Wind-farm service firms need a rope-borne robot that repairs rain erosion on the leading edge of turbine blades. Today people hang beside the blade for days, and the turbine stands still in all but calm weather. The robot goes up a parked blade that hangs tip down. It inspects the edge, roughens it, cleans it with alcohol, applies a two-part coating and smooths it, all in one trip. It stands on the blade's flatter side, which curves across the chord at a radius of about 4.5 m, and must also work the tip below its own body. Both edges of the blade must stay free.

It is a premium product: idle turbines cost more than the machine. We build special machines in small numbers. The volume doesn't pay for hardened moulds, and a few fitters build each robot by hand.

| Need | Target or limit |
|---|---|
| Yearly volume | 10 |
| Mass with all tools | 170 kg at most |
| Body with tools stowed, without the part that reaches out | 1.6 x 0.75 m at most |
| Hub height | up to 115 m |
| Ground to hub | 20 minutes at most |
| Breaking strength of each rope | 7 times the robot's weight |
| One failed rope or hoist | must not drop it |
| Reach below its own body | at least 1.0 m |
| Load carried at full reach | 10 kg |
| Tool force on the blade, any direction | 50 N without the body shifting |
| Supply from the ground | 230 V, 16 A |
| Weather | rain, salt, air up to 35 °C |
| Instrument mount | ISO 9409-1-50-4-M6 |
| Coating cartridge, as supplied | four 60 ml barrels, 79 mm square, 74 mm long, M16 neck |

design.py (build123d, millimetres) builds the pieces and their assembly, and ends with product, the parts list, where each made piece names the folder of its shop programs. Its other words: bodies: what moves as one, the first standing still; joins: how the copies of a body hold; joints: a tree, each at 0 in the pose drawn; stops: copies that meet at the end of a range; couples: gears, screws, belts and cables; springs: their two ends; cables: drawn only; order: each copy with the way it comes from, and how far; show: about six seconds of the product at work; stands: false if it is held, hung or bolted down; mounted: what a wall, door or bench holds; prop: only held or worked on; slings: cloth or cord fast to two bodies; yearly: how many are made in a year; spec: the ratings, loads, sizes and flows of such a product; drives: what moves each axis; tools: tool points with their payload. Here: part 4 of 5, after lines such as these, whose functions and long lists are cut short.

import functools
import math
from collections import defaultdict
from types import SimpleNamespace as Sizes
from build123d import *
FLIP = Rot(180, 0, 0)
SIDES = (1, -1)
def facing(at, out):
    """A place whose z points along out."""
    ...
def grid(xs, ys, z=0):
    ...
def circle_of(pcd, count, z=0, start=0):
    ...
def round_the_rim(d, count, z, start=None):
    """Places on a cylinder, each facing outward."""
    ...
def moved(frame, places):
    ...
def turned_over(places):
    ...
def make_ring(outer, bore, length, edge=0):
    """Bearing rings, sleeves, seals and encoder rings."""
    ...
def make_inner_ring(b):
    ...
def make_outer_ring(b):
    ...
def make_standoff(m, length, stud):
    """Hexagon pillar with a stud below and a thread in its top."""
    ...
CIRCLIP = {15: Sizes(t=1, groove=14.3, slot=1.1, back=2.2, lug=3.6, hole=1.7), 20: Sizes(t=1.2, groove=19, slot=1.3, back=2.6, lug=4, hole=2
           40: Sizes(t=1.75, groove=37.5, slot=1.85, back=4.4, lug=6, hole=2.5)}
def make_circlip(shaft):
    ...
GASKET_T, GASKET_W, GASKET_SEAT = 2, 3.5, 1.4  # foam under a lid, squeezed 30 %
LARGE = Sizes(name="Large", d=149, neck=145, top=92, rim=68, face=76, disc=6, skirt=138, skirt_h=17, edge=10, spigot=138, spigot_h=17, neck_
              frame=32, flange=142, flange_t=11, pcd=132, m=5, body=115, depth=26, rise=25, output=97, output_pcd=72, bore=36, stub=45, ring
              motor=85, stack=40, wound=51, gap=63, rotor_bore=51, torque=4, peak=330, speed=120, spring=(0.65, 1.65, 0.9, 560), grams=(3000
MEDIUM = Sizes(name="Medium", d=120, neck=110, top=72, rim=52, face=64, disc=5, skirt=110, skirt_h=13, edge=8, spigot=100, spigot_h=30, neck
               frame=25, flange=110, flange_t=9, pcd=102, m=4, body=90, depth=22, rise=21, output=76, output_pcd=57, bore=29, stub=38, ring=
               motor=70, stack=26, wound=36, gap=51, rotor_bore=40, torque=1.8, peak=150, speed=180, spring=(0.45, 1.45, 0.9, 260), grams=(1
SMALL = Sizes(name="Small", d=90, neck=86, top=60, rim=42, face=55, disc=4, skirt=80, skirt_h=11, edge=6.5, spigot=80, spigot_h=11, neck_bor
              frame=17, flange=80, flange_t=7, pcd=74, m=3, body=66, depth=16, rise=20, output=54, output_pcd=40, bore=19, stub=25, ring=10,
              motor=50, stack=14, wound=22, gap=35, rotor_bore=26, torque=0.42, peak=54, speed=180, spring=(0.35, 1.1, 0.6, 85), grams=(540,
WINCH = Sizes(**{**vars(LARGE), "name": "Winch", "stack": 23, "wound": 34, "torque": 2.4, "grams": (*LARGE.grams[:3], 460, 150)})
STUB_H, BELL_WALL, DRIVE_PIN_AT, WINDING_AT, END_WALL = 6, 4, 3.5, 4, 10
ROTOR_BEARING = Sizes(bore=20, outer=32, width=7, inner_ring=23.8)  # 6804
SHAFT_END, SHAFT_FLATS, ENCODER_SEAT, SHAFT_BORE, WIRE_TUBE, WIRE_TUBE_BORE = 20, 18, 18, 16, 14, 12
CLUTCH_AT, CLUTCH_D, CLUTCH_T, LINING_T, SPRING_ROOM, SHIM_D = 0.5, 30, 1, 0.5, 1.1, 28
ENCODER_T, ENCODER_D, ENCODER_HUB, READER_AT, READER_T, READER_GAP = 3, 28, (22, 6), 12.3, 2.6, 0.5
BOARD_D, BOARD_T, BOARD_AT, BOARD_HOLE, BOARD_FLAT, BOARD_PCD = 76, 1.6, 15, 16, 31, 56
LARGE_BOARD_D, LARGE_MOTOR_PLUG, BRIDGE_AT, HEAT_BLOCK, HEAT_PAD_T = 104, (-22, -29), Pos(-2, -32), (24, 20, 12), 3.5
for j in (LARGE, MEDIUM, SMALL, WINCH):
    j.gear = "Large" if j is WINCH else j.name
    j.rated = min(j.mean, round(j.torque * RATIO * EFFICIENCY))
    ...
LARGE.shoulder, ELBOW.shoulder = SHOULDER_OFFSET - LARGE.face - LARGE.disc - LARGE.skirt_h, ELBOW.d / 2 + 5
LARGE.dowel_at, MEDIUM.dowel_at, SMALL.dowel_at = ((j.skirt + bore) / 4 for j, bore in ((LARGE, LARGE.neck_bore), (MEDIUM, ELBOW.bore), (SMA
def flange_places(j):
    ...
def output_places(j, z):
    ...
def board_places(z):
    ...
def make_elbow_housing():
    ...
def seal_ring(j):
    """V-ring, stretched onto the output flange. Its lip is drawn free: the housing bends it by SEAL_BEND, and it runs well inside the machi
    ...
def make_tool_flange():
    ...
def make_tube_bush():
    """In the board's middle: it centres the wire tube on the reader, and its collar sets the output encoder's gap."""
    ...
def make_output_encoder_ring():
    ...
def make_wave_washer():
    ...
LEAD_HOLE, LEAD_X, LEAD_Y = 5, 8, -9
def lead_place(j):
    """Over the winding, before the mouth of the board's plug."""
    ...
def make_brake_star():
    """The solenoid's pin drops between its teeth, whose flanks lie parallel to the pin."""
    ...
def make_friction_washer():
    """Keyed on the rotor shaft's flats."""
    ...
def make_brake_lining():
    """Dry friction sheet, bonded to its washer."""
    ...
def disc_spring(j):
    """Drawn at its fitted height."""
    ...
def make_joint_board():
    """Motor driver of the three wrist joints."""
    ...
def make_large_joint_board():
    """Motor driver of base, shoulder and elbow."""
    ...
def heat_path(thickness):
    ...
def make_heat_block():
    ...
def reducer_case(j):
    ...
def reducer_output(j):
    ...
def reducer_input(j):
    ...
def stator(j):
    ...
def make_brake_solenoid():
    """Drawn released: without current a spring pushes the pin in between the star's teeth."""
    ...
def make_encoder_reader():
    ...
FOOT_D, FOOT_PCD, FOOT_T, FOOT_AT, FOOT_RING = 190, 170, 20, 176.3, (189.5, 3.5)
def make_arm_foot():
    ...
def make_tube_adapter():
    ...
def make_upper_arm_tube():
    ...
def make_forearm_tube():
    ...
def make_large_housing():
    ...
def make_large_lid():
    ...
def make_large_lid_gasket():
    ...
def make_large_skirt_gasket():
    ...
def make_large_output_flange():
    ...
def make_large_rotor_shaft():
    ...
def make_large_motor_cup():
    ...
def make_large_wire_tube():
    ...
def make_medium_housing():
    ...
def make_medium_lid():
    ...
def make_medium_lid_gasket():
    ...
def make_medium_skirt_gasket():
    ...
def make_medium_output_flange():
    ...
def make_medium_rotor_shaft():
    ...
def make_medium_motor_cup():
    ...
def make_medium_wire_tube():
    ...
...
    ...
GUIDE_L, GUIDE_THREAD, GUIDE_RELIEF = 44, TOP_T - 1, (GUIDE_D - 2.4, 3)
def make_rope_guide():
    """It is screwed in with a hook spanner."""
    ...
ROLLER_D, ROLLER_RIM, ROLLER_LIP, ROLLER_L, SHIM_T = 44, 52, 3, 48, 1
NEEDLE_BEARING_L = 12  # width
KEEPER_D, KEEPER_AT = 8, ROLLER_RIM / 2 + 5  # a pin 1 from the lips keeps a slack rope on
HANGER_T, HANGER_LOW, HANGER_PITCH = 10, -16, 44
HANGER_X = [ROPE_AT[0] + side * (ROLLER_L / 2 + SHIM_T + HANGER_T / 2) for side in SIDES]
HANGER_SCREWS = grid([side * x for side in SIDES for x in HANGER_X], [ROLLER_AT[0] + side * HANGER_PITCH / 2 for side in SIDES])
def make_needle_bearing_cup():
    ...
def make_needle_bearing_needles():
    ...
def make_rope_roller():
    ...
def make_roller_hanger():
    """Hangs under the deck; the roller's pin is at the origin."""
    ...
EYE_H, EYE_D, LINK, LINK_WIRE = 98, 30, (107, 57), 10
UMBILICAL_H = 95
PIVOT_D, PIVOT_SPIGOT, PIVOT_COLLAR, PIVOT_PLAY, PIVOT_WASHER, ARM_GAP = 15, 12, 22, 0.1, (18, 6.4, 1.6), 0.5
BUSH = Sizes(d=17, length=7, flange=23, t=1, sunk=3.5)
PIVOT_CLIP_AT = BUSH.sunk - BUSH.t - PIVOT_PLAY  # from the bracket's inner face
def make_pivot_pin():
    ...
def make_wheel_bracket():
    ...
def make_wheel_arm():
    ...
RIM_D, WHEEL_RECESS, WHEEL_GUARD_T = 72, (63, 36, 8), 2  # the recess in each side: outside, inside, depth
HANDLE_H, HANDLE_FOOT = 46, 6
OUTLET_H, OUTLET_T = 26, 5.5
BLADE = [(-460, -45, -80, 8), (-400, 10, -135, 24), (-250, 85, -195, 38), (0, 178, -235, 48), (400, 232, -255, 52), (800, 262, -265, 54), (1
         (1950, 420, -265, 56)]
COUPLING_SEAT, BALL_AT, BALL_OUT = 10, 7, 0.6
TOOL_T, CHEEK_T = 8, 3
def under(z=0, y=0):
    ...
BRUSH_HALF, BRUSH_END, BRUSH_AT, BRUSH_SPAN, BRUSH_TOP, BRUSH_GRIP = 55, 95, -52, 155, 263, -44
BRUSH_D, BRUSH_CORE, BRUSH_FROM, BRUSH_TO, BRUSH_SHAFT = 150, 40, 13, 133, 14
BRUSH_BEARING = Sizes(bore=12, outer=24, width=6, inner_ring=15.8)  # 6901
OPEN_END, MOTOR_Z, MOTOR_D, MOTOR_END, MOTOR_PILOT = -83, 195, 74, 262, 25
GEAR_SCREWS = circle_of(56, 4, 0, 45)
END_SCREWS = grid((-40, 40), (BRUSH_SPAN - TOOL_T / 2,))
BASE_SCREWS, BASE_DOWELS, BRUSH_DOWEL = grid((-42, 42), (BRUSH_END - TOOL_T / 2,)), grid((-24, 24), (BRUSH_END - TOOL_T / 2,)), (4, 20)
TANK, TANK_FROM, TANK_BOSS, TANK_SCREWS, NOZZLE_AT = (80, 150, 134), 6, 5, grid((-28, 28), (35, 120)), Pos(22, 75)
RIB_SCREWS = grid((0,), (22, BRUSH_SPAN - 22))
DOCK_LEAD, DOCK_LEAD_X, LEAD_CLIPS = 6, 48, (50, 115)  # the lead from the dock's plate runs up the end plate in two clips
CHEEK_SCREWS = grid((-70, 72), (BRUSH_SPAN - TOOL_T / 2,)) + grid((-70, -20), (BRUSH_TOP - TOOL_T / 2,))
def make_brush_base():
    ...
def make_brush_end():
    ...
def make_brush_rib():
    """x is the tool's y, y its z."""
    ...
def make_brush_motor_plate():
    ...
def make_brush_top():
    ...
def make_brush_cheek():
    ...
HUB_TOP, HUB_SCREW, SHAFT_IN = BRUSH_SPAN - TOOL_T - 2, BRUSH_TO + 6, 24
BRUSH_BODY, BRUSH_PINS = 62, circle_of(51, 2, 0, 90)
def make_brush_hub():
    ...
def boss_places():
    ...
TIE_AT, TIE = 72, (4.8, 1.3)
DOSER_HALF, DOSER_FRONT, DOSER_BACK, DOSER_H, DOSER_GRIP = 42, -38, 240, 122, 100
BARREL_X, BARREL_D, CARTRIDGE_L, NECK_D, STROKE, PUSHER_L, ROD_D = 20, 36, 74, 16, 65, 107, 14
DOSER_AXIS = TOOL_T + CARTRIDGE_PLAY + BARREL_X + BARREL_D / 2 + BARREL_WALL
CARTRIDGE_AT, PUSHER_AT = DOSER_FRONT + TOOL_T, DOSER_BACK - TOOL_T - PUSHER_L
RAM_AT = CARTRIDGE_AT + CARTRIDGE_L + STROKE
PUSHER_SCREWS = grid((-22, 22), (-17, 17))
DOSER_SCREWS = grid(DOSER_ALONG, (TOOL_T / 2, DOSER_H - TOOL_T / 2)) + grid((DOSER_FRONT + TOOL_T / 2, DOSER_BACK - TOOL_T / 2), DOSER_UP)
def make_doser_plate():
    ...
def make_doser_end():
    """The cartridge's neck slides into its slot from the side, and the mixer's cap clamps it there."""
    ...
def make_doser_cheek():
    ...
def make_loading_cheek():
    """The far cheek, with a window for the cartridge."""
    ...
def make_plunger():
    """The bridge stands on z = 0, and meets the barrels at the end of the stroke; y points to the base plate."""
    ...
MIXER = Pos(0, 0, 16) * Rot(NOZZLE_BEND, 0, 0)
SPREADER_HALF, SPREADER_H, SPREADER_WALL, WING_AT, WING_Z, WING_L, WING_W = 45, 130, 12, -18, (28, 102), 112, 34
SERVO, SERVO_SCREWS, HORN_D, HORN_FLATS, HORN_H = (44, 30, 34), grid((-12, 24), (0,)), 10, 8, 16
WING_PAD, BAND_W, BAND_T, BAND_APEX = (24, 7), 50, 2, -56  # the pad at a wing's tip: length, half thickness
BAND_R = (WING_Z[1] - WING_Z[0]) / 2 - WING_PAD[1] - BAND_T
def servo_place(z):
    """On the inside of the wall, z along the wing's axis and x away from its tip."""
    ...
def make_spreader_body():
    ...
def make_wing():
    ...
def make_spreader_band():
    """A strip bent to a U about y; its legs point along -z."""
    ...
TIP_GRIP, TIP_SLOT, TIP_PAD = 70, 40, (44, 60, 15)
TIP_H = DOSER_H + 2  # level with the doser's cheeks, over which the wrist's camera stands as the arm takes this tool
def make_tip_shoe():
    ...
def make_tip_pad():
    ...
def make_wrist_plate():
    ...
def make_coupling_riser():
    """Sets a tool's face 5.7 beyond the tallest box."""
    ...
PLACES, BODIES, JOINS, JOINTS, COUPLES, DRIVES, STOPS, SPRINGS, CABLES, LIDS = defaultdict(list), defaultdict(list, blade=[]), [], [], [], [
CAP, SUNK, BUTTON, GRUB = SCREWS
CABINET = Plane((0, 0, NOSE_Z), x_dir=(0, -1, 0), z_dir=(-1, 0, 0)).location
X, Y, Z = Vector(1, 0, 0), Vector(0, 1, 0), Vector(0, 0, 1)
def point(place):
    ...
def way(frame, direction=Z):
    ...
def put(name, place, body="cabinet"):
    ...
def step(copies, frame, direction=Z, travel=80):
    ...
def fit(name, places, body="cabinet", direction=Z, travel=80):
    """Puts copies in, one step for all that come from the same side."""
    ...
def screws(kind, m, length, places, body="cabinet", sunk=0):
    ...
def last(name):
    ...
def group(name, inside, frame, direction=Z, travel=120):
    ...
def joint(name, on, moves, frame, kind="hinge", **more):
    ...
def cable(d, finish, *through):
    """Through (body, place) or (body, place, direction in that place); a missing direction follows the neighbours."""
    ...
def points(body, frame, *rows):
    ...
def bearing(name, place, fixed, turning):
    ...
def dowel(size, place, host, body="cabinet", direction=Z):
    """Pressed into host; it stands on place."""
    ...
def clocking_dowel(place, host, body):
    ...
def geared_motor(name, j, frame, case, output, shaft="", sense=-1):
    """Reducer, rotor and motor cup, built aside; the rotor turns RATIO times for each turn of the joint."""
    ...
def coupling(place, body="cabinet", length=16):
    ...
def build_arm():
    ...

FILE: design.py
def wheel_unit(name, side, foot):
    """Bracket, sprung arm and wheel, built aside."""
    def flat(x, t):
        return CABINET * SIDEWAYS.location * Pos(foot, 0, x if side > 0 else -x - t)

    def outward(at, x):
        return CABINET * facing((side * x, foot + at[0], at[1]), (side, 0, 0))

    arm, wheel, face = f"{name} arm", f"{name} wheel", BRACKET_X + BRACKET_T
    outer, pivot = face + ARM_GAP + WHEEL_ARM_T, outward(PIVOT, BRACKET_X)
    bracket, lever = put("Wheel bracket", flat(BRACKET_X, BRACKET_T)), put("Wheel arm", flat(face + ARM_GAP, WHEEL_ARM_T), arm)
    pin, journal = put("Dowel 10x28", outward(SPRING_PIN, outer - 28), arm), put("Pivot pin", pivot, arm)
    bushes = fit("Pivot bush", [pivot * Pos(0, 0, BRACKET_T - BUSH.sunk), pivot * under(BUSH.sunk)], travel=15)
    seat = CABINET * Pos(side * BRACKET_MID, foot + SPRING_PIN[0], SPRING_PIN[1] + PIN_D / 2)
    spring, out = put("Wheel spring", seat), outward(PIVOT, face)
    JOINS.extend([[pin, lever, "press"], [journal, lever, "press"], *([s["put"][0], bracket, "press"] for s in bushes)])
    SPRINGS.append({"copy": spring, "from": [arm, point(seat)], "to": ["cabinet", point(seat * Pos(0, 0, SPRING_L))]})
    joint(arm, "cabinet", arm, CABINET * facing((side * outer, foot + PIVOT[0], PIVOT[1]), X), range=[0, WHEEL_LIFT])
    joint(wheel, arm, wheel, outward(AXLE, outer + 1))
    STOPS.extend({"joint": arm, "at": at, "between": [pin, bracket]} for at in (0, WHEEL_LIFT))
    aside = [{"put": [lever]}, step([pin, journal], out, -Z, 20), *fit("Pivot washer", [outward(PIVOT, outer)], arm),
             *screws(BUTTON, 6, 16, [outward(PIVOT, outer + PIVOT_WASHER[2])], arm)]
    clip = fit("Circlip 15", [pivot * Pos(0, 0, PIVOT_CLIP_AT - CIRCLIP[PIVOT_D].t)], arm, -Z, 10)
    JOINS.append([last("Circlip 15"), journal, "snap"])
    hub = outward(AXLE, outer + 1)
    parts = [put("Wheel hub", hub, wheel), put("Tyre", hub, wheel), *(put("Wheel guard", hub * Pos(0, 0, z), wheel) for z in (1, WHEEL_W - WHEEL_GUARD_T - 1))]
    return [{"put": [bracket]}, *bushes, step(spring, seat, -Z), *group(f"{name} lever", aside, out, Z, 30), *clip, step(parts, out), *fit("Axle screw", [outward(AXLE, outer)], arm)]


SPRING_L, SPRING_FREE, SPRING_WIRE, SPRING_COILS = SPRING_TOP - SPRING_PIN[1] - PIN_D / 2, 39.5, 3.2, 6  # 130 N a wheel as drawn, 380 N at the inner stop


def winch(name, side):
    j, drum = WINCH, f"{name} drum"
    frame = CABINET * Plane((side * (RAIL_X + j.seat), *DRUM_AT), x_dir=(0, 1, 0), z_dir=(-side, 0, 0)).location
    back, out = frame * Pos(0, 0, j.back), frame * Pos(0, 0, -j.face) * FLIP
    joint(name, "cabinet", drum, CABINET * facing(((side * RAIL_X), *DRUM_AT), -X))
    drive = geared_motor(name, j, frame, "cabinet", drum, "Winch shaft", sense=-side)
    brake = [put("Winch brake", back), put("Winch brake disc", back * Pos(0, 0, BRAKE_DISC_AT), f"{name} rotor")]
    drive += [step(brake, frame), *screws(CAP, 3, 30, moved(back, board_places(BRAKE_H))),
              *fit("Rotor encoder ring", [back * Pos(0, 0, WINCH_SHAFT_END - ENCODER_T)], f"{name} rotor")]
    JOINS.extend([[brake[1], last("Winch shaft"), "glue"], [last("Rotor encoder ring"), last("Winch shaft"), "glue"]])
    spool, guard, fork = put("Drum", drum_place(side), drum), CABINET * GUARDS[SIDES.index(side)], f"{name} fork"
    x, z = side * ROPE_AT[0], ROPE_AT[1]
    cable(ROPE_D, "grey fabric", *points("blade", CABINET, (x, BLADE[-1][0], z, -Y)), *points("cabinet", CABINET, (x, LENGTH + 30, z, -Y), (x, TOP_BULKHEAD - 20, z, -Y)))
    (y, level), r = ROLLER_AT, (ROLLER_D + ROPE_D) / 2 + 0.2
    cell, over_roller, under_roller = Vector(x, TOP_BULKHEAD - 20, z), Vector(x, y, level + r), Vector(x, y, level - r)
    pack = Vector(side * DRUM_MID, DRUM_AT[0], DRUM_AT[1] + ROPE_PACK / 2)
    pins = Vector(pack.X, TRAVERSE_AT[0], pack.Z)
    down, up = (over_roller - cell).normalized(), (pins - under_roller).normalized()
    cable(ROPE_D, "grey fabric", *points("cabinet", CABINET, (*cell, down), (*over_roller, down), (x, y - r, level, -Z), (*under_roller, up)),
          *points(fork, CABINET, (*pins, Y)), *points("cabinet", CABINET, (*pack, Y)))
    return [*level_wind(fork, side), *group(f"{name} drive", drive, frame, -Z, 160), *screws(CAP, 5, 20, moved(frame * Pos(0, 0, -j.flange_t), flange_places(j))),
            *fit("Drum hub", [out], drum), *screws(CAP, 5, 20, moved(out, turned_over(output_places(j, HUB_FLANGE))), drum),
            *group(drum, [{"put": [spool]}, step(put("Drum guard", guard), CABINET, -Y)], out, Z, 110), *screws(CAP, 6, 25, moved(out, circle_of(HUB_PCD, 8, HUB_END)), drum),
            *screws(CAP, 4, 12, moved(guard * Pos(0, 0, 4), GUARD_SCREWS))]


def drum_place(side):
    """Turned so that the rope's clamp stands in the hood's opening."""
    return CABINET * Plane((side * (RAIL_X + WINCH.rise), *DRUM_AT), x_dir=Z, z_dir=X * side).location


def level_wind(name, side):
    foot = CABINET * beside(side, RAIL_X) * Pos(side * TRAVERSE_AT[0], TRAVERSE_AT[1])
    middle = foot * Pos(0, 0, TRAVERSE_MID)
    slide, top = [put("Traverse", foot), put("Traverse carriage", middle, name)], middle * CARRIAGE_TOP
    joint(name, "cabinet", name, middle, "slide", range=[-TRAVERSE_STROKE / 2, TRAVERSE_STROKE / 2])
    STOPS.extend({"joint": name, "at": end * TRAVERSE_STROKE / 2, "between": slide[::-1]} for end in SIDES)
    DRIVES.append({"joint": name, "by": slide, "rated": 200, "peak": 250, "speed": 10})
    fork = put("Rope fork", top, name)
    pins = [s for place in moved(top, FORK_PINS) for s in dowel(FORK_PIN, place, fork, name)]
    return [step(slide, foot), *screws(CAP, 5, 16, moved(foot * Pos(0, 0, TRAVERSE_EAR), TRAVERSE_SCREWS)), *group(name, [{"put": [fork]}, *pins], top, Z, 30),
            *screws(CAP, 4, 16, moved(top * Pos(0, 0, FORK_T), FORK_SCREWS), name)]


def rope_end(name, side):
    """Rope and clamp go on through the cup's opening, with the hood in place."""
    drum, place = f"{name} drum", drum_place(side)
    rope, clamp = put("Rope", place * Pos(0, 0, DRUM_GROOVE[0]), drum), place * ROPE_CLAMP
    JOINS.append([rope, f"Drum-{SIDES.index(side) + 1}", "linked"])
    return [{"put": [rope], "in_place": "wound"}, *fit("Rope clamp", [clamp], drum), *screws(BUTTON, 4, 12, moved(clamp * Pos(0, 0, 5), ROPE_CLAMP_SCREWS), drum)]


def rope_roller(name, side):
    """Hangers, roller, pin and keeper, fitted under the deck."""
    axis = CABINET * facing((side * ROPE_AT[0], *ROLLER_AT), X * side)
    roller = put("Rope roller", axis * Pos(0, 0, -ROLLER_L / 2), name)
    inside = [{"put": [roller]}]
    for end in (axis * Pos(0, 0, ROLLER_L / 2), axis * FLIP * Pos(0, 0, ROLLER_L / 2)):
        seat = end * Pos(0, 0, -NEEDLE_BEARING_L)
        needles = [put("Roller bearing cup", seat, name), put("Roller bearing needles", seat)]
        JOINS.append([needles[0], roller, "press"])
        inside += [step(needles, end), *fit("Thrust washer", [end])]
    joint(name, "cabinet", name, axis)
    hangers = [CABINET * SIDEWAYS.location * Pos(*ROLLER_AT, side * x - HANGER_T / 2) for x in HANGER_X]
    keeper = CABINET * facing((side * (ROPE_AT[0] - 35), ROLLER_AT[0] - KEEPER_AT, ROLLER_AT[1]), X * side)
    return [*fit("Roller hanger", hangers, direction=-Y), *screws(SUNK, 6, 20, [CABINET * Pos(0, 0, DECK_TOP) * p for p in HANGER_SCREWS if p.position.X * side > 0]),
            *group(name, inside, CABINET, -Z, 70), *fit("Roller pin", [axis * Pos(0, 0, -35)]), *dowel((KEEPER_D, 70), keeper, last("Roller hanger")),
            *screws(GRUB, 5, 10, [hanger * facing((0, HANGER_LOW, HANGER_T / 2), -Y) for hanger in hangers])]


def build_cabinet():
    c = CABINET
    order = [{"put": [put("Backplate", c * Pos(0, 0, FLOOR))]}]
    order += [*fit("Rail", [c * SIDEWAYS.location * Pos(0, 0, x) for x in (RAIL_X - RAIL_T, -RAIL_X)], direction=Y),
              *screws(SUNK, 6, 25, moved(c, turned_over(grid((RAIL_MID, -RAIL_MID), RAIL_FEET, FLOOR))))]
    order += [*fit("Handle carrier", [c * carrier * Pos(0, 0, -CARRIER_T) for carrier in CARRIERS], direction=Y),
              *screws(SUNK, 5, 20, [c * carrier * foot * Pos(0, 0, FLOOR_T) for carrier in CARRIERS for foot in CARRIER_FEET])]
    nose, top = c * across(WHEEL_FEET[0]), c * across(WHEEL_FEET[1])
    order += [*fit("Nose bulkhead", [nose]), *screws(CAP, 6, 25, moved(nose, grid((RAIL_MID, -RAIL_MID), RAIL_NOSE_END, BULKHEAD_T)))]
    order += [*fit("Top bulkhead", [top], direction=-Z), *screws(SUNK, 6, 25, moved(top, turned_over(grid((RAIL_MID, -RAIL_MID), RAIL_TOP_END))))]
    for end, foot, bulkhead, t in zip(("lower", "upper"), WHEEL_FEET, (nose, top), (BULKHEAD_T, TOP_T)):
        for hand, side in zip(("near", "far"), SIDES):
            order += group(f"{end} {hand} wheel", wheel_unit(f"{end} {hand}", side, foot), c, Z, 180)
        order += screws(CAP, 6, 25, moved(bulkhead, grid((BRACKET_MID, -BRACKET_MID), BRACKET_SCREWS, t)))
    cells = [top * Pos(side * ROPE_AT[0], ROPE_AT[1]) * FLIP for side in SIDES]
    order += [*fit("Load cell", [cell * Pos(0, 0, -TOP_T) for cell in cells], direction=-Z, travel=40),
              *screws(SUNK, 4, 20, [cell * p for cell in cells for p in LOAD_CELL_SCREWS])]

    return order + build_vacuum() + build_inside() + build_sole() + build_covers(cells)


def build_vacuum():
    c = CABINET
    floor, sole, seal = c * Pos(0, 0, FLOOR_TOP), c * Pos(0, 0, FOAM_T + SOLE_T), O_RING_SEAT[1] / 2
    valves = [floor * port * Rot(0, 0, 180 if port.position.Y < MANIFOLD_AT else 0) for port in PORTS]
    order = [*fit("O-ring", moved(sole * Pos(0, 0, SOLE_GAP - seal), PORTS), direction=-Z), *fit("Port sleeve", moved(sole, PORTS), direction=-Z),
             *fit("O-ring", moved(floor * Pos(0, 0, seal), PORTS)), *fit("Section valve", valves, travel=60),
             *screws(CAP, 4, 20, [valve * Pos(0, 0, 4) * p for valve in valves for p in VALVE_SCREWS])]
    level = floor * Pos(0, MANIFOLD_AT, MANIFOLD[2] / 2)
    bar, (sections, ends) = level * SIDEWAYS.location, manifold_ports()
    order += group("manifold", [{"put": [put("Manifold", bar)]}, *fit("Section barb", moved(bar, sections)), *fit("Non-return valve", moved(bar, ends))], c, Z, 260)
    order += screws(CAP, 5, 50, moved(level * Pos(0, 0, MANIFOLD[2] / 2), MANIFOLD_SCREWS))
    for k, side in enumerate(SIDES):
        start, blower = level * facing((side * (MANIFOLD[0] / 2 + CHECK_VALVE[1] + 1), 0, 0), X * side), floor * Pos(side * BLOWER_X, MANIFOLD_AT) * Rot(0, 0, 90 - 90 * side)
        upright = Plane(start.position, x_dir=way(c, Y * side), z_dir=way(start)).location
        hose, clips = put("Blower hose", start), fit("Hose clip", [upright * Pos(0, 0, z) for z in (3, 22)], travel=60)
        order += [step(hose, start, Z, 50), *clips, *fit("Blower", [blower], direction=X, travel=40), *screws(CAP, 4, 12, moved(blower * Pos(0, 0, 4), BLOWER_SCREWS))]
        JOINS.extend([[hose, f"Non-return valve-{k + 1}", "clamp"], *([clip, hose, "clamp"] for clip in clips[0]["put"])])
    for (x, toward), port in zip(MANIFOLD_PORTS, PORTS):
        along, start, end = Y * toward, Vector(x, toward * (MANIFOLD[1] / 2 + BARB_NUT + BARB_TAIL)), port.position - Y * (MANIFOLD_AT + toward * VALVE_TAIL)
        cable(SECTION_BARB[1] + 5, "light blue rubber", *points("cabinet", level, (*start, along), (*end, along)))
    return order


def build_inside():
    """Electrics, winches, pedestal and deck."""
    def units(z):
        steps = [s for name, (_, places) in UNITS.items() if abs(places[0].position.Z - z) < 1 for s in fit(name, moved(c, places), travel=240)]
        return steps + screws(CAP, 4, 10 if z == FLOOR_TOP else 6, [c * p * Pos(0, 0, EAR_T) for p in unit_screws(z)])

    c = CABINET
    tray = c * Pos(0, 0, TRAY_AT + TRAY_T)
    order = [*units(FLOOR_TOP), *fit("Tray pillar", moved(c * Pos(0, 0, FLOOR_TOP), TRAY_PILLARS)), *fit("Tray", [c * Pos(0, 0, TRAY_AT)], travel=200),
             *screws(CAP, 5, 12, moved(tray, TRAY_PILLARS))]
    stud = tray * EARTH_STUD
    order += [*fit("Earth lug", [stud * Rot(0, 0, 90)]), *fit("Lock washer", [stud * Pos(0, 0, LUG_T)]), *screws(CAP, 5, 12, [stud * Pos(0, 0, LUG_T + LOCK_T)]),
              *units(TRAY_AT + TRAY_T)]
    order += [*winch("near winch", 1), *winch("far winch", -1)]
    order += [*fit("Pedestal", [c * Pos(0, 0, RAIL_NOSE)]), *screws(SUNK, 6, 30, moved(c, grid((RAIL_MID, -RAIL_MID), RAIL_PEDESTAL, FOOT_AT)))]
    deck = [{"put": [put("Deck", c * Pos(0, 0, RAIL_TOP))]}, *rope_roller("near roller", 1), *rope_roller("far roller", -1)]
    return order + [*group("deck", deck, c), *screws(SUNK, 5, 16, moved(c, grid((RAIL_MID, -RAIL_MID), RAIL_DECK, DECK_TOP)))]


def bonded(name, places, host, direction=Z, travel=80):
    order = fit(name, places, direction=direction, travel=travel)
    JOINS.extend([copy, last(host), "glue"] for s in order for copy in s["put"])
    return order

def build_sole():
    c = CABINET
    below = c * Pos(0, 0, FOAM_T)
    order = [*group("skirt", [{"put": [put("Skirt", c)]}, *bonded("Rim seal", [c], "Skirt")], c, -Z, 110), *screws(BUTTON, 5, 12, moved(c, SKIRT_SCREWS))]
    order += [*fit("Sole pillar", turned_over(moved(c * Pos(0, 0, FLOOR), SOLE_PILLARS))),
              *fit("O-ring", moved(below * Pos(0, 0, SOLE_T + O_RING_SEAT[1] / 2), PORTS), direction=-Z), *fit("Sole tray", [below], direction=-Z)]
    for m, heads in ((4, [below * port * p * FLIP for port in PORTS for p in SLEEVE_SCREWS]), (5, turned_over(moved(below, SOLE_PILLARS)))):
        order += [*fit(f"Sealing washer M{m}", heads), *screws(BUTTON, m, 10, [head * Pos(0, 0, WASHER_T[m]) for head in heads])]
    for place in moved(c, grid((0,), SOLE_ROWS)):
        order += bonded("Middle pad", [place * Pos(0, 0, FOIL_T)], "Sole tray", -Z) + bonded("Middle foil", [place], "Middle pad", -Z)
    for wedge in (below * Pos(side * PAD_X, y) * Rot(0, 180, 90 - 90 * side) for side in SIDES for y in SOLE_ROWS):
        order += [*bonded("Pad wedge", [wedge], "Sole tray"), *bonded("Outer pad", [wedge * WEDGE_FACE], "Pad wedge"),
                  *bonded("Outer foil", [wedge * WEDGE_FACE * Pos(0, 0, OUTER_FOAM_T)], "Outer pad")]
    return order


def build_covers(guides):
    """Nose hood and top cap go on first, the middle hood between them."""
    def cover(name, ends):
        steps = [{"put": [put(name, c)]}]
        for (hole, bore), places in GROMMETS.items():
            steps += fit(f"Grommet {bore}", [c * place for place in places if ends[0] < place.position.Y < ends[1]], travel=15)
        JOINS.extend([copy, last(name), "snap"] for s in steps[1:] for copy in s["put"])
        for place in (c * on_wall(*at) for at in BREATHERS if ends[0] < at[1] < ends[1]):
            steps += [*fit("Breather", [place]), *fit("Breather nut", [place * under(-COVER_T)], travel=15)]
        return steps

    c, cups = CABINET, []
    nose, hood, cap = cover("Nose hood", NOSE_HOOD), cover("Hood", HOOD), cover("Top cap", TOP_CAP)
    nose += bonded("Nose seam seal", [c], "Nose hood", Y, 20)
    cap += bonded("Cap seam seal", [c], "Top cap", -Y, 20)
    for side, cup in zip(SIDES, ("Near cup", "Far cup")):
        wall, camera = c * on_wall(side, *DRUM_AT), c * on_wall(side, *CAMERA_AT)
        hood += [*fit("Cup plate", [wall * Pos(0, 0, -COVER_T - CUP_PLATE_T)], direction=-Z, travel=30), *screws(BUTTON, 4, 10, moved(wall, CUP_SCREWS))]
        nose += [*fit("Camera flange", [camera]), *screws(BUTTON, 3, 12, moved(camera * Pos(0, 0, 4), CAMERA_SCREWS)),
                 *fit("Lock nut M3", turned_over(moved(camera * Pos(0, 0, -COVER_T), CAMERA_SCREWS)), travel=15), *bonded("Side camera", [camera], "Camera flange")]
        cups += [step(put(cup, wall), c, X * side), *fit("Thumb screw", [wall * Pos(0, 0, CUP_T) * CUP_LATCH[side]], travel=25)]
    nose += fit("Vent plug", [c * on_wall(-1, *PLUG_AT)])
    JOINS.append(["Vent plug-1", "Nose hood-1", "snap"])
    order = bonded("Bracket seal", [c * across(WHEEL_FEET[1] + BRACKET_SEAL[1]) * Pos(side * BRACKET_MID, 0) for side in SIDES], "Top bulkhead", Y)
    cap_screws = []
    for z, (xs, spacer, length) in CAP_ROWS.items():
        order += bonded(f"Cap spacer {spacer}", [c * top_face(x, z) for x in xs], "Top bulkhead")
        seats = [c * top_face(x, z, on_end(x, z).position.Y) for x in xs]
        cap_screws += [*fit("Rubber washer", seats), *screws(BUTTON, 5, length, [seat * Pos(0, 0, RUBBER_WASHER - 0.3) for seat in seats])]
    order += [*group("nose hood", nose, c, Z, 260), *group("top cap", cap, c, Z, 260), *cap_screws, *group("hood", hood, c, Z, 260),
              *screws(BUTTON, 5, 10, moved(c, HOOD_SCREWS)), *rope_end("near winch", 1), *rope_end("far winch", -1), *cups]

    top = c * Pos(0, 0, TOP + GASKET_SEAT + HATCH_T)
    hatch = [{"put": [put("Hatch", top * Pos(0, 0, -HATCH_T))]}, *bonded("Hatch gasket", [c * Pos(0, 0, TOP)], "Hatch", -Z), *fit("Filter fan", [top * FAN_AT]),
             *screws(BUTTON, 4, 10, moved(top * FAN_AT * Pos(0, 0, FAN_T), FAN_SCREWS))]
    order += [*group("hatch", hatch, c), *screws(BUTTON, 5, 16, moved(top * Pos(0, 0, -TOP), HATCH_SCREWS))]
    feet = [c * carrier * p for carrier in CARRIERS for p in HANDLE_SCREWS]
    order += [*fit("Handle spacer", feet), *fit("Handle", [c * carrier * Pos(0, HANDLE_Z - FLOOR_TOP, HANDLE_SPACER) for carrier in CARRIERS]),
              *screws(CAP, 8, 55, [p * Pos(0, 0, HANDLE_SPACER + HANDLE_FOOT) for p in feet])]
    for guide in guides:
        order += [*fit("Rope guide", [guide]), *fit("Rope wiper", [guide * Pos(0, 0, GUIDE_L)])]
        JOINS.append([last("Rope wiper"), last("Rope guide"), "press"])
    eye = c * Plane(top_face(*EYE_AT).position, x_dir=X, z_dir=Y).location
    link = eye * Plane((0, 0, EYE_H + EYE_D / 2 - 9.6 + (LINK[0] - LINK_WIRE) / 2), x_dir=Z, z_dir=X).location
    order += [step([put("Lifting eye", eye), put("Oval link", link)], eye), *fit("Umbilical plug", [c * top_face(*UMBILICAL_AT)])]
    panel, back = c * PANEL_FACE, c * PANEL_FACE * Pos(0, 0, -PANEL_T)
    inside = [{"put": [put("Service panel", back)]}, *fit("Stop button", [panel * STOP_BUTTON]), *fit("Panel socket", moved(panel, PANEL_SOCKETS)),
              *fit("Panel nut", turned_over(moved(back, [STOP_BUTTON, *PANEL_SOCKETS]))), *bonded("Panel gasket", [c * PANEL], "Service panel", -Z),
              *fit("Hose outlet", [panel * HOSE_OUTLET]), *screws(BUTTON, 4, 10, moved(panel * HOSE_OUTLET * Pos(0, 0, OUTLET_T), OUTLET_SCREWS)),
              *fit("Breaker", [panel * BREAKER_AT]), *screws(BUTTON, 4, 10, moved(panel * BREAKER_AT * Pos(0, 0, BREAKER_FRAME[2]), BREAKER_SCREWS))]
    order += [*group("service panel", inside, panel), *screws(BUTTON, 5, 20, moved(panel, PANEL_SCREWS))]
    for dock in DOCKS:
        order += [*coupling(c * dock), *fit("Dock O-ring", [c * dock * Pos(0, 0, DOCK_RING[1] / 2)])]
        JOINS.append([last("Dock O-ring"), last("Coupling"), "press"])
    return order


def wire(d, colour, *corners):
    """Straight from corner to corner, with bends of BEND diameters."""
    at = [Vector(c) for c in corners]
    rows = [(*at[0], (at[1] - at[0]).normalized())]
    for a, b, c in zip(at, at[1:], at[2:]):
        u, v = (b - a).normalized(), (c - b).normalized()
        reach = min(BEND * d * math.tan(math.radians(u.get_angle(v)) / 2), 0.49 * (b - a).length * (1 + (a is at[0])), 0.49 * (c - b).length * (1 + (c is at[-1])))
        rows += [(*(b - u * reach), u), (*(b + v * reach), v)] * (reach > 0.1)
    cable(d, f"{colour} rubber", *points("cabinet", CABINET, *rows, (*at[-1], (at[-1] - at[-2]).normalized())))


def terminal(name, across=0, row=0, copy=0):
    (_, y, z), places = UNITS[name]
    return (places[copy] * Pos(across, 15 - y / 2 + row, z)).position


def over(start, level, *via):
    """Up from a terminal to this level, and along it."""
    return [start, *[(x, y, level) for x, y in ((start.X, start.Y), *via)]]


def down(end, level):
    return [(end.X, end.Y, level), end]


def jumper(d, colour, start, end, level, *via):
    wire(d, colour, *over(start, level, *via), *down(end, level))


def at_breaker(across, depth, level):
    """From this level down the slope into a terminal on the breaker's upper side."""
    end = (PANEL_FACE * BREAKER_AT * Pos(across, BREAKER[1] / 2, -depth)).position
    return [(end.X, end.Y + (level - end.Z) / math.tan(math.radians(SLOPE)), level), end]


def behind_panel(place, depth, lead=25):
    return [(PANEL_FACE * place * Pos(0, 0, -z)).position for z in (depth + lead, depth)]


BEND = 3.3


def build_harness():
    t, plug = terminal, Vector(UMBILICAL_AT[0], TOP_BULKHEAD, UMBILICAL_AT[1])
    fuse48, fuse24, sole = (functools.partial(t, name) for name in ("Fuse block 48 V", "Fuse block 24 V", "Sole controller"))
    # 230 V and earth
    wire(9, "black", plug, plug - Y * 32, (plug.X, plug.Y - 32, 232), (plug.X, 660, 232), (84, 600, 219), (84, 540, 219), (14, 484, 219), *at_breaker(34, 42, 219))
    for x, colour, end, level, lane in ((-8, "light grey", t("Computer", 24), 265, 700), (8, "yellow", t("Safety relay", 0, 10), 272, 600)):  # data, and the ground station's stop
        start = plug + X * x
        wire(3, colour, start, start - Y * 16, (start.X, start.Y - 16, level), (start.X, lane, level), *down(end, level))
    wire(7, "brown", *over(t("Main supply", -38, -8), 209, (72, 680), (72, 535), (0, 480)), *at_breaker(20, 55, 209))
    wire(5, "brown", *over(t("Control supply", 35), 252, (40, 850), (40, 530), (-12, 505)), *at_breaker(8, 20, 252))
    lug = EARTH_STUD.position + Vector(0, LUG_END - LUG_BARREL, TRAY_AT + TRAY_T + LUG_D / 2)
    wire(3, "green", lug, lug + Y * 24, (lug.X - 16, lug.Y + 24, 130), (lug.X - 16, 480, 130), (-20, 470, 209), *at_breaker(0, 55, 209))
    # 48 V: to the fuse block, once straight for the blowers and once through both contactors for the drives
    jumper(7, "red", t("Main supply", -26, -8), t("Contactor", 13), 240, (100, 660), (33, 620))
    jumper(7, "red", t("Contactor", -2), t("Contactor", 0, 0, 1), 226)
    jumper(7, "red", t("Contactor", 10, 8, 1), fuse48(38, -7), 235, (-20, 610), (-100, 660))
    jumper(7, "black", t("Main supply", -12, 9), fuse48(24, 8), 208, (-135, 722))
    jumper(5, "red", t("Main supply", 0, 9), fuse48(12, 8), 216, (150, 735), (-120, 735))
    jumper(8, "red", fuse48(37, 8), t("Arm controller", -25), 243, (-100, 700))
    # 24 V
    jumper(6, "white", t("Control supply", 0), fuse24(-30), 184)
    jumper(4, "white", fuse24(38, -8), t("Computer", -68), 180, (-95, 745), (-95, 690))
    jumper(4, "white", fuse24(38, 8), t("Arm controller", -70), 232)
    jumper(3, "white", fuse24(30, -8), t("Safety relay", -6, 6), 252, (-100, 745), (-100, 600))
    wire(4, "white", *over(fuse24(20, -8), 150, (-135, 735), (-135, 640), (-130, 600), (-130, 500), (-100, 420), (-50, 400)), *down(sole(50), 150))
    for off, pole in ((-1.2, "red"), (1.2, "black")):  # the fan's leads, one above the other
        wire(2, pole, *over(fuse24(28 + off, 8), 195 + off, (-135, 830), (-95, 860), (-95, 920 - off)), (-95, 920 - off, 262 + off), (-95, 1030, 262 + off), (-FAN_CUT / 2, 1030, 262 + off))
    # the stop circuit
    stop = behind_panel(STOP_BUTTON, 38, 16)
    wire(3, "yellow", *stop[::-1], (stop[0].X, 497, stop[0].Z), (-75, 507, 243), *down(t("Safety relay", -3, -2), 243))
    for k in (0, 1):
        jumper(2.5, "yellow", t("Safety relay", 5, 8 - 16 * k), t("Contactor", -14, 8 - 16 * k, k), 246 - 14 * k)
    jumper(2.5, "yellow", t("Safety relay", 6, 2), t("Arm controller", -10), 258, (-10, 600))
    # data
    jumper(4, "light grey", t("Computer", 10), t("Arm controller", 10), 228)
    wire(4, "light grey", *over(t("Computer", 68), 183, (103, 640), (103, 465), (50, 420)), *down(sole(-50), 150))
    for k, socket in enumerate(PANEL_SOCKETS):
        end = behind_panel(socket, 18, 18)
        wire(3, "light grey", *over(t("Computer", -3 + 50 * k), 266, (end[0].X, 520)), (end[0].X, 498, end[0].Z), *end)
    # into the arm's hose: 24 V, tool signals and camera data
    wire(9, "black", *over(t("Arm controller", 70), 248, (102, 700), (102, 560)), (98, 480, 200), *behind_panel(HOSE_OUTLET, -14, 62))
    for k, side in enumerate(SIDES):
        driver, blower = functools.partial(t, "Winch driver", copy=k), Vector(side * BLOWER_X, MANIFOLD_AT, FLOOR_TOP + BLOWER_H)
        if side > 0:
            jumper(5, "red", fuse48(0, -7), blower + Y * 12, 216, (-130, 645), (130, 635))
            wire(7, "red", *over(fuse48(24, -7), 171, (-95, 655), (-95, 500), (100, 496), (145, 500)), (145, 500, 196), (145, 475, 196), driver(15))
        else:
            jumper(5, "red", fuse48(-12, -7), blower + Y * 12, 214)
            jumper(7, "red", fuse48(12, -7), driver(-15), 205, (-141, 640))
        jumper(3, "white", fuse24(10 * side - 5, -8), driver(-16 * side, 8), 190 - 4 * side, *[(-133, 735), (-133, 650), (-100, 630), (-100, 488), (100, 484), (135, 462)] * (side > 0),
               *[(-240, 735), (-240, 500)] * (side < 0))
        jumper(2.5, "yellow", t("Safety relay", 2 * side - 4, -9), driver(6 * side, 9), 230, (side * 100, 500 - 8 * side))
        wire(3, "white", *over(sole(-8 * side), 163, (side * 95, 440), (side * 128, 440), (side * 134, 512)), (side * 134, 535, 213), (blower.X, 560, 213), *down(blower - Y * 12, 213))
        lead = Vector(side * (RAIL_X + WINCH.seat - WINCH.back + END_WALL + 1), DRUM_AT[0] + LEAD_X, DRUM_AT[1] - side * lead_place(WINCH).position.Y)
        clear = lead - X * side * (END_WALL + BRAKE_H + 19)
        wire(LEAD_HOLE, "orange", lead, clear, clear - Y * 80, (side * 60, 985, 222), (side * 60, 930, 222), (side * 135, 880, 224), (side * 135, 510, 224),
             *down(driver(3 * side, -6), 224))
        cell = Vector(side * (ROPE_AT[0] - 29), TOP_BULKHEAD - 13, ROPE_AT[1])
        wire(3, "light grey", cell, cell - X * side * 28, (side * 138, 560, 262), (side * 138, 500, 250), *down(driver(-8 * side), 250))
        jumper(3, "light grey", t("Computer", 56 * side), driver(-17 * side), 200, (side * 106, 625), (side * 106, 497), (side * 160, 505))
        eye = [(on_wall(side, *CAMERA_AT) * Pos(0, 0, -z)).position for z in (22, 45)]
        wire(3, "black", *eye, (side * 102, 440, 192), (side * 102, 622, 192), *down(t("Computer", 35 * side), 192))
        # the docks' locks and contacts, one bus a side
        sockets = [Vector(side * DOCK_X, y, DECK_TOP) for y in DOCK_ROWS]
        jumper(7, "red", t("Arm controller", 54 * side, 6), sockets[0] - Y * 3.7, 257, (side * 54, 690), (side * DOCK_X, 660))
        for a, b in zip(sockets, sockets[1:]):
            jumper(7, "red", a + Y * 3.7, b - Y * 3.7, 266)
        motor = Vector(side * (RAIL_X - TRAVERSE_MOTOR[1] / 2), TRAVERSE_AT[0], TRAVERSE_AT[1] + TRAVERSE_MOTOR[0] / 2)
        wire(3, "black", *over(motor, 234, (motor.X, 910), (side * 158, 870), (side * 158, 520)), *down(driver(-20 * side, -7), 234))
    level = FLOOR_TOP + VALVE_H - 2
    for x, lane in ((PORT_X, 58), (0, 21), (-PORT_X, -58)):
        wire(2.5, "white", *over(sole(-x * 0.4, -9), level, (x * 0.4, 358), (x, 368), (x, PORT_ROWS[0] - 26)))
        wire(2.5, "white", *over(sole(-lane * 0.4 - 14 * (x == 0), -9), level, (lane, 384), (lane, PORT_ROWS[1] + 12), (x + math.copysign(12, lane - x), PORT_ROWS[1] + 12)))


def inserts(m, places, host, body="cabinet"):
    order = fit(f"Insert M{m}", places, body, travel=15)
    JOINS.extend([copy, last(host), "press"] for s in order for copy in s["put"])
    return order


def tool_plates(frame, grip, printed=""):
    return [s for place in (frame * FLIP, frame * grip)
            for s in (*(inserts(5, moved(place, coupling_places()), printed) if printed else []), *fit("Tool plate", [place]),
                      *screws(CAP, 5, 16, moved(place, coupling_places(COUPLING_SEAT))))]


def docked(name, dock, build):
    frame = CABINET * DOCKS[dock] * Pos(0, 0, COUPLING_H + TOOL_PLATE_H)
    JOINS.append([f"Tool plate-{len(PLACES['Tool plate']) + 1}", f"Coupling-{dock + 1}", "snap"])
    return group(name, build(name, frame), frame, Z, 40)


def cheeks(names, frame, half, places):
    """The two side plates of a tool, whose x is the tool's y and whose y is its z."""
    order = [step(put(name, frame * SIDEWAYS.location * Pos(0, 0, half if side > 0 else -half - CHEEK_T)), frame, X * side) for name, side in zip(names, SIDES)]
    return order + screws(BUTTON, 4, 12, [frame * facing((side * (half + CHEEK_T), p.position.X, p.position.Y), X * side) for side in SIDES for p in places])


def brush_tool(name, frame):
    body, axis, end = f"{name} brush", frame * Pos(0, BRUSH_AT), frame * across(BRUSH_END)
    loop = 1 if name == "sander" else 2.4
    base, rings = put("Brush base", frame), bearing("Brush bearing", axis * Pos(0, 0, TOOL_T - BRUSH_BEARING.width), "cabinet", body)
    hub, brush, motor = put("Brush hub", axis, body), put("Sanding brush" if name == "sander" else "Cleaning brush", axis, body), [put("Brush motor", frame),
        put("Brush spindle", axis, body)]
    JOINS.append([rings[0], base, "glue"])
    joint(body, "cabinet", body, axis)
    DRIVES.append({"joint": body, "by": motor, "rated": 3, "peak": 6, "speed": 3600})
    cable(7, "orange rubber", *points("cabinet", frame, (10, 62, MOTOR_Z + 27, Z), (10, 78, 250, Z), (8, 66, 276, -Y + Z * 0.6), (0, 30, 278, -Y),
                                      (0, BRUSH_GRIP + COUPLING_D / 2, BRUSH_TOP + 9, -Y)))
    lead = MOTOR_END + 20
    cable(6, "black rubber", *points("cabinet", frame, (0, lead, MOTOR_Z, Y), (-16, lead + 22 * loop, MOTOR_Z + 12, Z * 0.6 - X), (-32, lead - 5, MOTOR_Z + 25, -Y),
                                     (-33, 175, MOTOR_Z + 25, -Y), (-22, 60, MOTOR_Z + 32, -Y), (-18, BRUSH_AT + 38, MOTOR_Z + 26, -Y)))
    x, y, plate = DOCK_LEAD_X, BRUSH_END + DOCK_LEAD / 2 + 1, -TOOL_PLATE_H / 2
    cable(DOCK_LEAD, "black rubber", *points("cabinet", frame, (24, 25.5, plate, X + Y), (x, y - 18, plate - 5, Y), (x, y, 4, Z), (x, y, BRUSH_SPAN - 2, Z),
                                             (x, y - 24, BRUSH_SPAN + 28, Z * 0.3 - Y), (29, 50, MOTOR_Z, -X)))
    pins = [s for place in moved(axis * Pos(0, 0, BRUSH_TO - 10), BRUSH_PINS) for s in dowel(BRUSH_DOWEL, place, hub, body, -Z)]
    order = [{"put": [put("Brush motor plate", frame * Pos(0, 0, BRUSH_SPAN - TOOL_T))]}, step(motor, frame),
             *screws(SUNK, 5, 16, moved(frame * under(BRUSH_SPAN - TOOL_T, BRUSH_AT), GEAR_SCREWS)),
             {"put": [put("Cable tie", frame * facing((0, TIE_AT, MOTOR_Z), Y))], "in_place": "tied"},
             *group(f"{name} hub", [{"put": [hub]}, *pins], frame, -Z, 40), *screws(GRUB, 5, 25, moved(axis, round_the_rim(BRUSH_BODY, 1, HUB_SCREW, 0)), body),
             step(brush, frame, -Z, 140), *fit("Circlip 40", [axis * Pos(0, 0, BRUSH_FROM - CIRCLIP[BRUSH_CORE].t)], body, -Z, 20)]
    JOINS.extend([[last("Cable tie"), motor[0], "tie"], [last("Circlip 40"), hub, "snap"]])
    inside = [{"put": [put("Brush end", end)]}, step(put("Brush rib", frame * SIDEWAYS.location * Pos(0, 0, -TOOL_T / 2)), end),
              *screws(CAP, 4, 16, turned_over(moved(end, RIB_SCREWS)))]
    for place in moved(frame * Pos(0, 0, TOOL_T), BASE_DOWELS):
        inside += clocking_dowel(place * FLIP, last("Brush end"), "cabinet")
    inside += bonded("Cable clip", [end * Pos(x, z) * FLIP for z in LEAD_CLIPS], "Brush end", travel=20)
    if name == "cleaner":
        face = end * Pos(0, 0, TOOL_T)
        inside += [*fit("Alcohol tank", [end], direction=-Z), *screws(CAP, 4, 16, moved(face, TANK_SCREWS)), *fit("Alcohol nozzle", [face * NOZZLE_AT], travel=15)]
        cable(5, "orange rubber", *points("cabinet", frame, (-24, BRUSH_GRIP + 25.5, BRUSH_TOP + 9, Y - X), (-44, 30, 262, Y - Z * 0.5), (-46, 85, 200, Y - Z * 2),
                                          (-30, BRUSH_END + 20, TANK_FROM + TANK[2] - 1, -Z)))  # the pump's two cores
        cable(5, "orange rubber", *points("cabinet", frame, (-24, 25.5, plate, Y - X * 0.3), (-28, BRUSH_END, plate, Y), (-28, BRUSH_END + 20, TANK_FROM + 1, Z)))
    return [*order, *group(f"{name} end", inside, frame, Y), *screws(CAP, 4, 16, turned_over(moved(end, END_SCREWS))),
            *group(f"{name} base", [{"put": [base]}, step(rings, frame)], frame, -Z, 30), *screws(CAP, 4, 16, turned_over(moved(frame, BASE_SCREWS))),
            *fit("Brush top", [frame * Pos(0, 0, BRUSH_TOP - TOOL_T)]), *cheeks(["Brush cheek"] * 2, frame, BRUSH_HALF, CHEEK_SCREWS),
            *screws(BUTTON, 6, 12, [frame * p * Pos(0, 0, CHEEK_T) for p in boss_places()]), *tool_plates(frame, Pos(0, BRUSH_GRIP, BRUSH_TOP))]


def doser(name, frame):
    axis = frame * Plane((0, 0, DOSER_AXIS), x_dir=X, z_dir=Y).location
    front, rear = frame * across(CARTRIDGE_AT), frame * across(DOSER_BACK)
    pusher, plunger = [put("Pusher", axis * Pos(0, 0, PUSHER_AT)), put("Pusher rod", axis * Pos(0, 0, PUSHER_AT), "plunger")], put("Plunger",
        axis * Pos(0, 0, RAM_AT), "plunger")
    cartridge, nozzle = put("Cartridge", axis * Pos(0, 0, CARTRIDGE_AT)), axis * Pos(0, 0, DOSER_FRONT) * FLIP
    joint("plunger", "cabinet", "plunger", axis * Pos(0, 0, PUSHER_AT) * FLIP, "slide", range=[0, STROKE])
    STOPS.extend([{"joint": "plunger", "at": 0, "between": pusher[::-1]}, {"joint": "plunger", "at": STROKE, "between": [plunger, cartridge]}])
    DRIVES.append({"joint": "plunger", "by": pusher, "rated": 500, "peak": 800, "speed": 5})
    cable(5, "black rubber", *points("cabinet", frame, (0, DOSER_GRIP + 50, DOSER_AXIS + 25, Z), (0, DOSER_GRIP + 25, 97, -Y), (0, DOSER_GRIP, DOSER_H, Z)))
    cable(5, "black rubber", *points("cabinet", frame, (0, COUPLING_D / 2, -TOOL_PLATE_H / 2, Y), (0, 155, -TOOL_PLATE_H / 2, Y), (0, 172, DOSER_AXIS - 25, Z)))
    # a thin tube hangs from the cheek to the nozzle's tip
    cable(4, "white plastic", *points("cabinet", frame, (DOSER_HALF + CHEEK_T, 50, 10, X - Y), (55, 5, -8), (46, -50, -28), (24, -100, -46), (8, -145, -49)),
          ("cabinet", nozzle * MIXER * Pos(0, -3.5, 131), Y))
    return [{"put": [put("Doser end", rear)]}, step(pusher, axis, -Z), *screws(CAP, 4, 16, turned_over(moved(rear * Pos(0, DOSER_AXIS), PUSHER_SCREWS))),
            *group("plunger", [{"put": [plunger]}, *inserts(6, [axis * Pos(0, 0, RAM_AT + 14)], "Plunger", "plunger")], axis, -Z),
            step(put("Doser end", front), axis, -Z), step(put("Doser plate", frame), frame, -Z), step(put("Doser plate", frame * Pos(0, 0, DOSER_H - TOOL_T)), frame),
            *cheeks(["Doser cheek", "Loading cheek"], frame, DOSER_HALF, DOSER_SCREWS), *tool_plates(frame, Pos(0, DOSER_GRIP, DOSER_H)),
            step(cartridge, frame, -X, 100), step([put("Mixer cap", nozzle), put("Mixer tube", nozzle * MIXER)], nozzle)]


def spreader(name, frame):
    order = [{"put": [put("Spreader body", frame)]}]
    for wing, z, inward in zip(("inner wing", "outer wing"), WING_Z, SIDES):
        place = frame * servo_place(z)
        servo, hub = [put("Wing servo", place), put("Wing shaft", place, wing)], place * Pos(0, 0, SERVO[2] + 1)
        order += [step(servo, place), *screws(CAP, 4, 18, turned_over(moved(place * Pos(0, 0, -SPREADER_WALL), SERVO_SCREWS))), *fit("Wing", [hub], wing),
                  *screws(CAP, 4, 30, [hub * Pos(0, 0, WING_W)], wing)]
        joint(wing, "cabinet", wing, place if inward > 0 else place * FLIP, range=[-15, 9])
        DRIVES.append({"joint": wing, "by": servo, "rated": 2, "peak": 4, "speed": 120})
    middle = Vector(SPREADER_HALF - SPREADER_WALL - SERVO[2] - 1 - WING_W / 2, BAND_APEX - BAND_R - BAND_T, sum(WING_Z) / 2)
    order += fit("Spreader band", [frame * Plane(middle, x_dir=Z, z_dir=Y).location], "inner wing", -Z)
    JOINS.extend(["Spreader band-1", f"Wing-{k}", "glue"] for k in (1, 2))
    half = SERVO[1] / 2
    for x, low, high in ((9, 0, WING_Z[0] - half), (16, WING_Z[0] + half, WING_Z[1] - half), (9, WING_Z[1] + half, SPREADER_H)):
        cable(5, "black rubber", *points("cabinet", frame, (x, 0, low), (x, 0, high)))
    return order + tool_plates(frame, Pos(0, 0, SPREADER_H), "Spreader body")


def tip_tool(name, frame):
    order = [{"put": [put("Tip shoe", frame)]}]
    for side in SIDES:
        order += fit("Tip pad", [frame * Pos(-52, TIP_GRIP, (TIP_H - side * TIP_SLOT) / 2) * Rot(90 - 90 * side, 0, 0)], direction=-X)
        JOINS.append([last("Tip pad"), "Tip shoe-1", "glue"])
    return order + tool_plates(frame, Pos(0, TIP_GRIP, TIP_H), "Tip shoe")


ORDER = build_cabinet() + build_arm()
for tool in (("sander", 2, brush_tool), ("cleaner", 1, brush_tool), ("doser", 3, doser), ("spreader", 5, spreader), ("tip tool", 4, tip_tool)):
    ORDER += docked(*tool)
ORDER += fit("Blade", [CABINET], "blade", -Z)
build_harness()
# Ropes and umbilical end at the top of this piece of blade; they go on to the nacelle and the ground station
JOINTS.insert(0, {"name": "climb", "type": "cord", "on": "blade", "moves": "cabinet", "at": point(CABINET * Pos(ROPE_AT[0], BLADE[-1][0], ROPE_AT[1])),
                  "axis": [0, 0, -1], "range": [-550, 100]})
ROPE_A_DEGREE = math.pi * ROPE_PACK / 360
COUPLES.append({"follows": "climb", "drive": "near winch", "ratio": -ROPE_A_DEGREE, "drum": "Drum-1"})
cable(12, "#141a4a rubber", *points("cabinet", CABINET, (UMBILICAL_AT[0], TOP_BULKHEAD + UMBILICAL_H, UMBILICAL_AT[1], Y), (80, 1400, 170), (72, 1510, 207)),
      *points("blade", CABINET, (72, 1680, 215), (72, BLADE[-1][0], 205, Y)))
# The safety line on the oval link is of the same rope as the winches'
cable(ROPE_D, "grey fabric", ("cabinet", PLACES["Oval link"][0] * Pos(LINK[0] / 2, 0), X), *points("blade", CABINET, (EYE_AT[0], BLADE[-1][0], 230, Y)))


def copies(name, piece):
    return [place * piece for place in PLACES[name]]


if __name__ == "__main__":
    assembly = Compound(children=[
        *copies("Backplate", make_backplate()),  # Backplate
        *copies("Rail", make_rail()),  # Rail
        *copies("Nose bulkhead", make_nose_bulkhead()),  # Nose bulkhead
        *copies("Top bulkhead", make_top_bulkhead()),  # Top bulkhead
        *copies("Deck", make_deck()),  # Deck
        *copies("Pedestal", make_pedestal()),  # Pedestal
        *copies("Tray", make_tray()),  # Tray

        *copies("Handle carrier", make_handle_carrier()),  # Handle carrier
        *copies("Cup plate", make_cup_plate()),  # Cup plate
        *copies("Port sleeve", make_port_sleeve()),  # Port sleeve
        *copies("Manifold", make_manifold()),  # Manifold
        *copies("Drum hub", make_drum_hub()),  # Drum hub
        *copies("Drum", make_drum()),  # Drum
        *copies("Rope guide", make_rope_guide()),  # Rope guide
        *copies("Rope roller", make_rope_roller()),  # Rope roller
        *copies("Roller hanger", make_roller_hanger()),  # Roller hanger
        *copies("Rope fork", make_rope_fork()),  # Rope fork
        *copies("Nose hood", make_nose_hood()),  # Nose hood
        *copies("Hood", make_hood()),  # Hood
        *copies("Top cap", make_top_cap()),  # Top cap
        *copies("Skirt", make_skirt()),  # Skirt
        *copies("Sole tray", make_sole_tray()),  # Sole tray
        *copies("Middle pad", make_middle_pad()),  # Middle pad
        *copies("Outer pad", make_outer_pad()),  # Outer pad
        *copies("Pad wedge", make_pad_wedge()),  # Pad wedge
        *copies("Middle foil", make_middle_foil()),  # Middle foil
        *copies("Outer foil", make_outer_foil()),  # Outer foil
        *copies("Near cup", make_near_cup()),  # Near cup
        *copies("Far cup", make_far_cup()),  # Far cup
        *copies("Camera flange", make_camera_flange()),  # Camera flange
        *copies("Hatch", make_hatch()),  # Hatch
        *copies("Hatch gasket", make_hatch_gasket()),  # Hatch gasket
        *copies("Panel gasket", make_panel_gasket()),  # Panel gasket
        *copies("Bracket seal", make_bracket_seal()),  # Bracket seal
        *copies("Drum guard", make_drum_guard()),  # Drum guard
        *copies("Service panel", make_service_panel()),  # Service panel
        *copies("Wheel bracket", make_wheel_bracket()),  # Wheel bracket
        *copies("Wheel arm", make_wheel_arm()),  # Wheel arm
        *copies("Pivot pin", make_pivot_pin()),  # Pivot pin
        *copies("Wheel spring", make_ring(SPRING_D, SPRING_D - 2 * SPRING_WIRE, SPRING_L)),  # Wheel spring
        *copies("Winch shaft", make_winch_shaft()),  # Winch shaft
        *copies("Winch motor cup", make_winch_motor_cup()),  # Winch motor cup
        *copies("Winch motor stator", stator(WINCH)),  # Winch motor stator
        *copies("Winch motor rotor", make_ring(WINCH.gap - 1.2, WINCH.rotor_bore, WINCH.stack)),  # Winch motor rotor
        *copies("Large housing", make_large_housing()),  # Large housing
        *copies("Large lid", make_large_lid()),  # Large lid
        *copies("Large lid gasket", make_large_lid_gasket()),  # Large lid gasket
        *copies("Large skirt gasket", make_large_skirt_gasket()),  # Large skirt gasket
        *copies("Large output flange", make_large_output_flange()),  # Large output flange
        *copies("Large rotor shaft", make_large_rotor_shaft()),  # Large rotor shaft
        *copies("Large motor cup", make_large_motor_cup()),  # Large motor cup
        *copies("Large wire tube", make_large_wire_tube()),  # Large wire tube
        *copies("Large reducer case", reducer_case(LARGE)),  # Large reducer case
        *copies("Large reducer output", reducer_output(LARGE)),  # Large reducer output
        *copies("Large reducer input", reducer_input(LARGE)),  # Large reducer input
        *copies("Large motor stator", stator(LARGE)),  # Large motor stator
        *copies("Large motor rotor", make_ring(LARGE.gap - 1.2, LARGE.rotor_bore, LARGE.stack)),  # Large motor rotor
        *copies("Large seal ring", seal_ring(LARGE)),  # Large seal ring
        *copies("Large disc spring", disc_spring(LARGE)),  # Large disc spring
        *copies("Medium housing", make_medium_housing()),  # Medium housing
        *copies("Medium lid", make_medium_lid()),  # Medium lid
        *copies("Medium lid gasket", make_medium_lid_gasket()),  # Medium lid gasket
        *copies("Medium skirt gasket", make_medium_skirt_gasket()),  # Medium skirt gasket
        *copies("Medium output flange", make_medium_output_flange()),  # Medium output flange
        *copies("Medium rotor shaft", make_medium_rotor_shaft()),  # Medium rotor shaft
        *copies("Medium motor cup", make_medium_motor_cup()),  # Medium motor cup
        *copies("Medium wire tube", make_medium_wire_tube()),  # Medium wire tube
        *copies("Medium reducer case", reducer_case(MEDIUM)),  # Medium reducer case
        *copies("Medium reducer output", reducer_output(MEDIUM)),  # Medium reducer output
        *copies("Medium reducer input", reducer_input(MEDIUM)),  # Medium reducer input
        *copies("Medium motor stator", stator(MEDIUM)),  # Medium motor stator
        *copies("Medium motor rotor", make_ring(MEDIUM.gap - 1.2, MEDIUM.rotor_bore, MEDIUM.stack)),  # Medium motor rotor
        *copies("Medium seal ring", seal_ring(MEDIUM)),  # Medium seal ring
        *copies("Medium disc spring", disc_spring(MEDIUM)),  # Medium disc spring
        *copies("Small housing", make_small_housing()),  # Small housing
        *copies("Small lid", make_small_lid()),  # Small lid
        *copies("Small lid gasket", make_small_lid_gasket()),  # Small lid gasket
        *copies("Small skirt gasket", make_small_skirt_gasket()),  # Small skirt gasket
        *copies("Small output flange", make_small_output_flange()),  # Small output flange
        *copies("Small rotor shaft", make_small_rotor_shaft()),  # Small rotor shaft
        *copies("Small motor cup", make_small_motor_cup()),  # Small motor cup
        *copies("Small wire tube", make_small_wire_tube()),  # Small wire tube
        *copies("Small reducer case", reducer_case(SMALL)),  # Small reducer case
        *copies("Small reducer output", reducer_output(SMALL)),  # Small reducer output
        *copies("Small reducer input", reducer_input(SMALL)),  # Small reducer input
        *copies("Small motor stator", stator(SMALL)),  # Small motor stator
        *copies("Small motor rotor", make_ring(SMALL.gap - 1.2, SMALL.rotor_bore, SMALL.stack)),  # Small motor rotor
        *copies("Small seal ring", seal_ring(SMALL)),  # Small seal ring
        *copies("Small disc spring", disc_spring(SMALL)),  # Small disc spring
        *copies("Elbow housing", make_elbow_housing()),  # Elbow housing
        *copies("Arm foot", make_arm_foot()),  # Arm foot
        *copies("Tube adapter", make_tube_adapter()),  # Tube adapter
        *copies("Upper arm tube", make_upper_arm_tube()),  # Upper arm tube
        *copies("Forearm tube", make_forearm_tube()),  # Forearm tube
        *copies("Tool flange", make_tool_flange()),  # Tool flange
        *copies("Brake star", make_brake_star()),  # Brake star
        *copies("Friction washer", make_friction_washer()),  # Friction washer
        *copies("Brake lining", make_brake_lining()),  # Brake lining
        *copies("Tube bush", make_tube_bush()),  # Tube bush
        *copies("Joint board", make_joint_board()),  # Joint board
        *copies("Large joint board", make_large_joint_board()),  # Large joint board
        *copies("Heat block", make_heat_block()),  # Heat block
        *copies("Wrist plate", make_wrist_plate()),  # Wrist plate
        *copies("Coupling riser", make_coupling_riser()),  # Coupling riser
        *copies("Brush base", make_brush_base()),  # Brush base
        *copies("Brush end", make_brush_end()),  # Brush end
        *copies("Brush rib", make_brush_rib()),  # Brush rib
        *copies("Brush motor plate", make_brush_motor_plate()),  # Brush motor plate
        *copies("Brush hub", make_brush_hub()),  # Brush hub
        *copies("Doser plate", make_doser_plate()),  # Doser plate
        *copies("Doser end", make_doser_end()),  # Doser end
        *copies("Doser cheek", make_doser_cheek()),  # Doser cheek
        *copies("Loading cheek", make_loading_cheek()),  # Loading cheek
        *copies("Brush top", make_brush_top()),  # Brush top
        *copies("Brush cheek", make_brush_cheek()),  # Brush cheek
        *copies("Plunger", make_plunger()),  # Plunger
        *copies("Spreader body", make_spreader_body()),  # Spreader body
        *copies("Wing", make_wing()),  # Wing
        *copies("Tip shoe", make_tip_shoe()),  # Tip shoe
        *copies("Spreader band", make_spreader_band()),  # Spreader band
        *copies("Tip pad", make_tip_pad()),  # Tip pad
        *copies("Roller bearing cup", make_needle_bearing_cup()),  # Roller bearing cup
        *copies("Roller bearing needles", make_needle_bearing_needles()),  # Roller bearing needles
        *copies("Rotor bearing outer ring", make_outer_ring(ROTOR_BEARING)),  # Rotor bearing outer ring
        *copies("Rotor bearing inner ring", make_inner_ring(ROTOR_BEARING)),  # Rotor bearing inner ring
        *copies("Brush bearing outer ring", make_outer_ring(BRUSH_BEARING)),  # Brush bearing outer ring
        *copies("Brush bearing inner ring", make_inner_ring(BRUSH_BEARING)),  # Brush bearing inner ring
        *copies("Rotor encoder ring", make_ring(ENCODER_D, ENCODER_SEAT, ENCODER_T)),  # Rotor encoder ring
        *copies("Output encoder ring", make_output_encoder_ring()),  # Output encoder ring
        *copies("Wave washer", make_wave_washer()),  # Wave washer
        *copies("Clutch spacer", make_ring(23.5, SHAFT_END, END_WALL - ROTOR_BEARING.width + CLUTCH_AT)),  # Clutch spacer
        *copies("Shim 0.2", make_ring(SHIM_D, SHAFT_END + 0.1, LARGE.shim)),  # Shim 0.2
        *copies("Shim 0.5", make_ring(SHIM_D, SHAFT_END + 0.1, SMALL.shim)),  # Shim 0.5
        *copies("Circlip 15", make_circlip(PIVOT_D)),  # Circlip 15
        *copies("Circlip 20", make_circlip(SHAFT_END)),  # Circlip 20
        *copies("Circlip 40", make_circlip(BRUSH_CORE)),  # Circlip 40
        *copies("Encoder reader", make_encoder_reader()),  # Encoder reader
        *copies("Brake solenoid", make_brake_solenoid()),  # Brake solenoid
        *copies("Board pillar", make_standoff(3, BOARD_AT, 5)),  # Board pillar
        *copies("Heat pad", heat_path(HEAT_PAD_T)),  # Heat pad
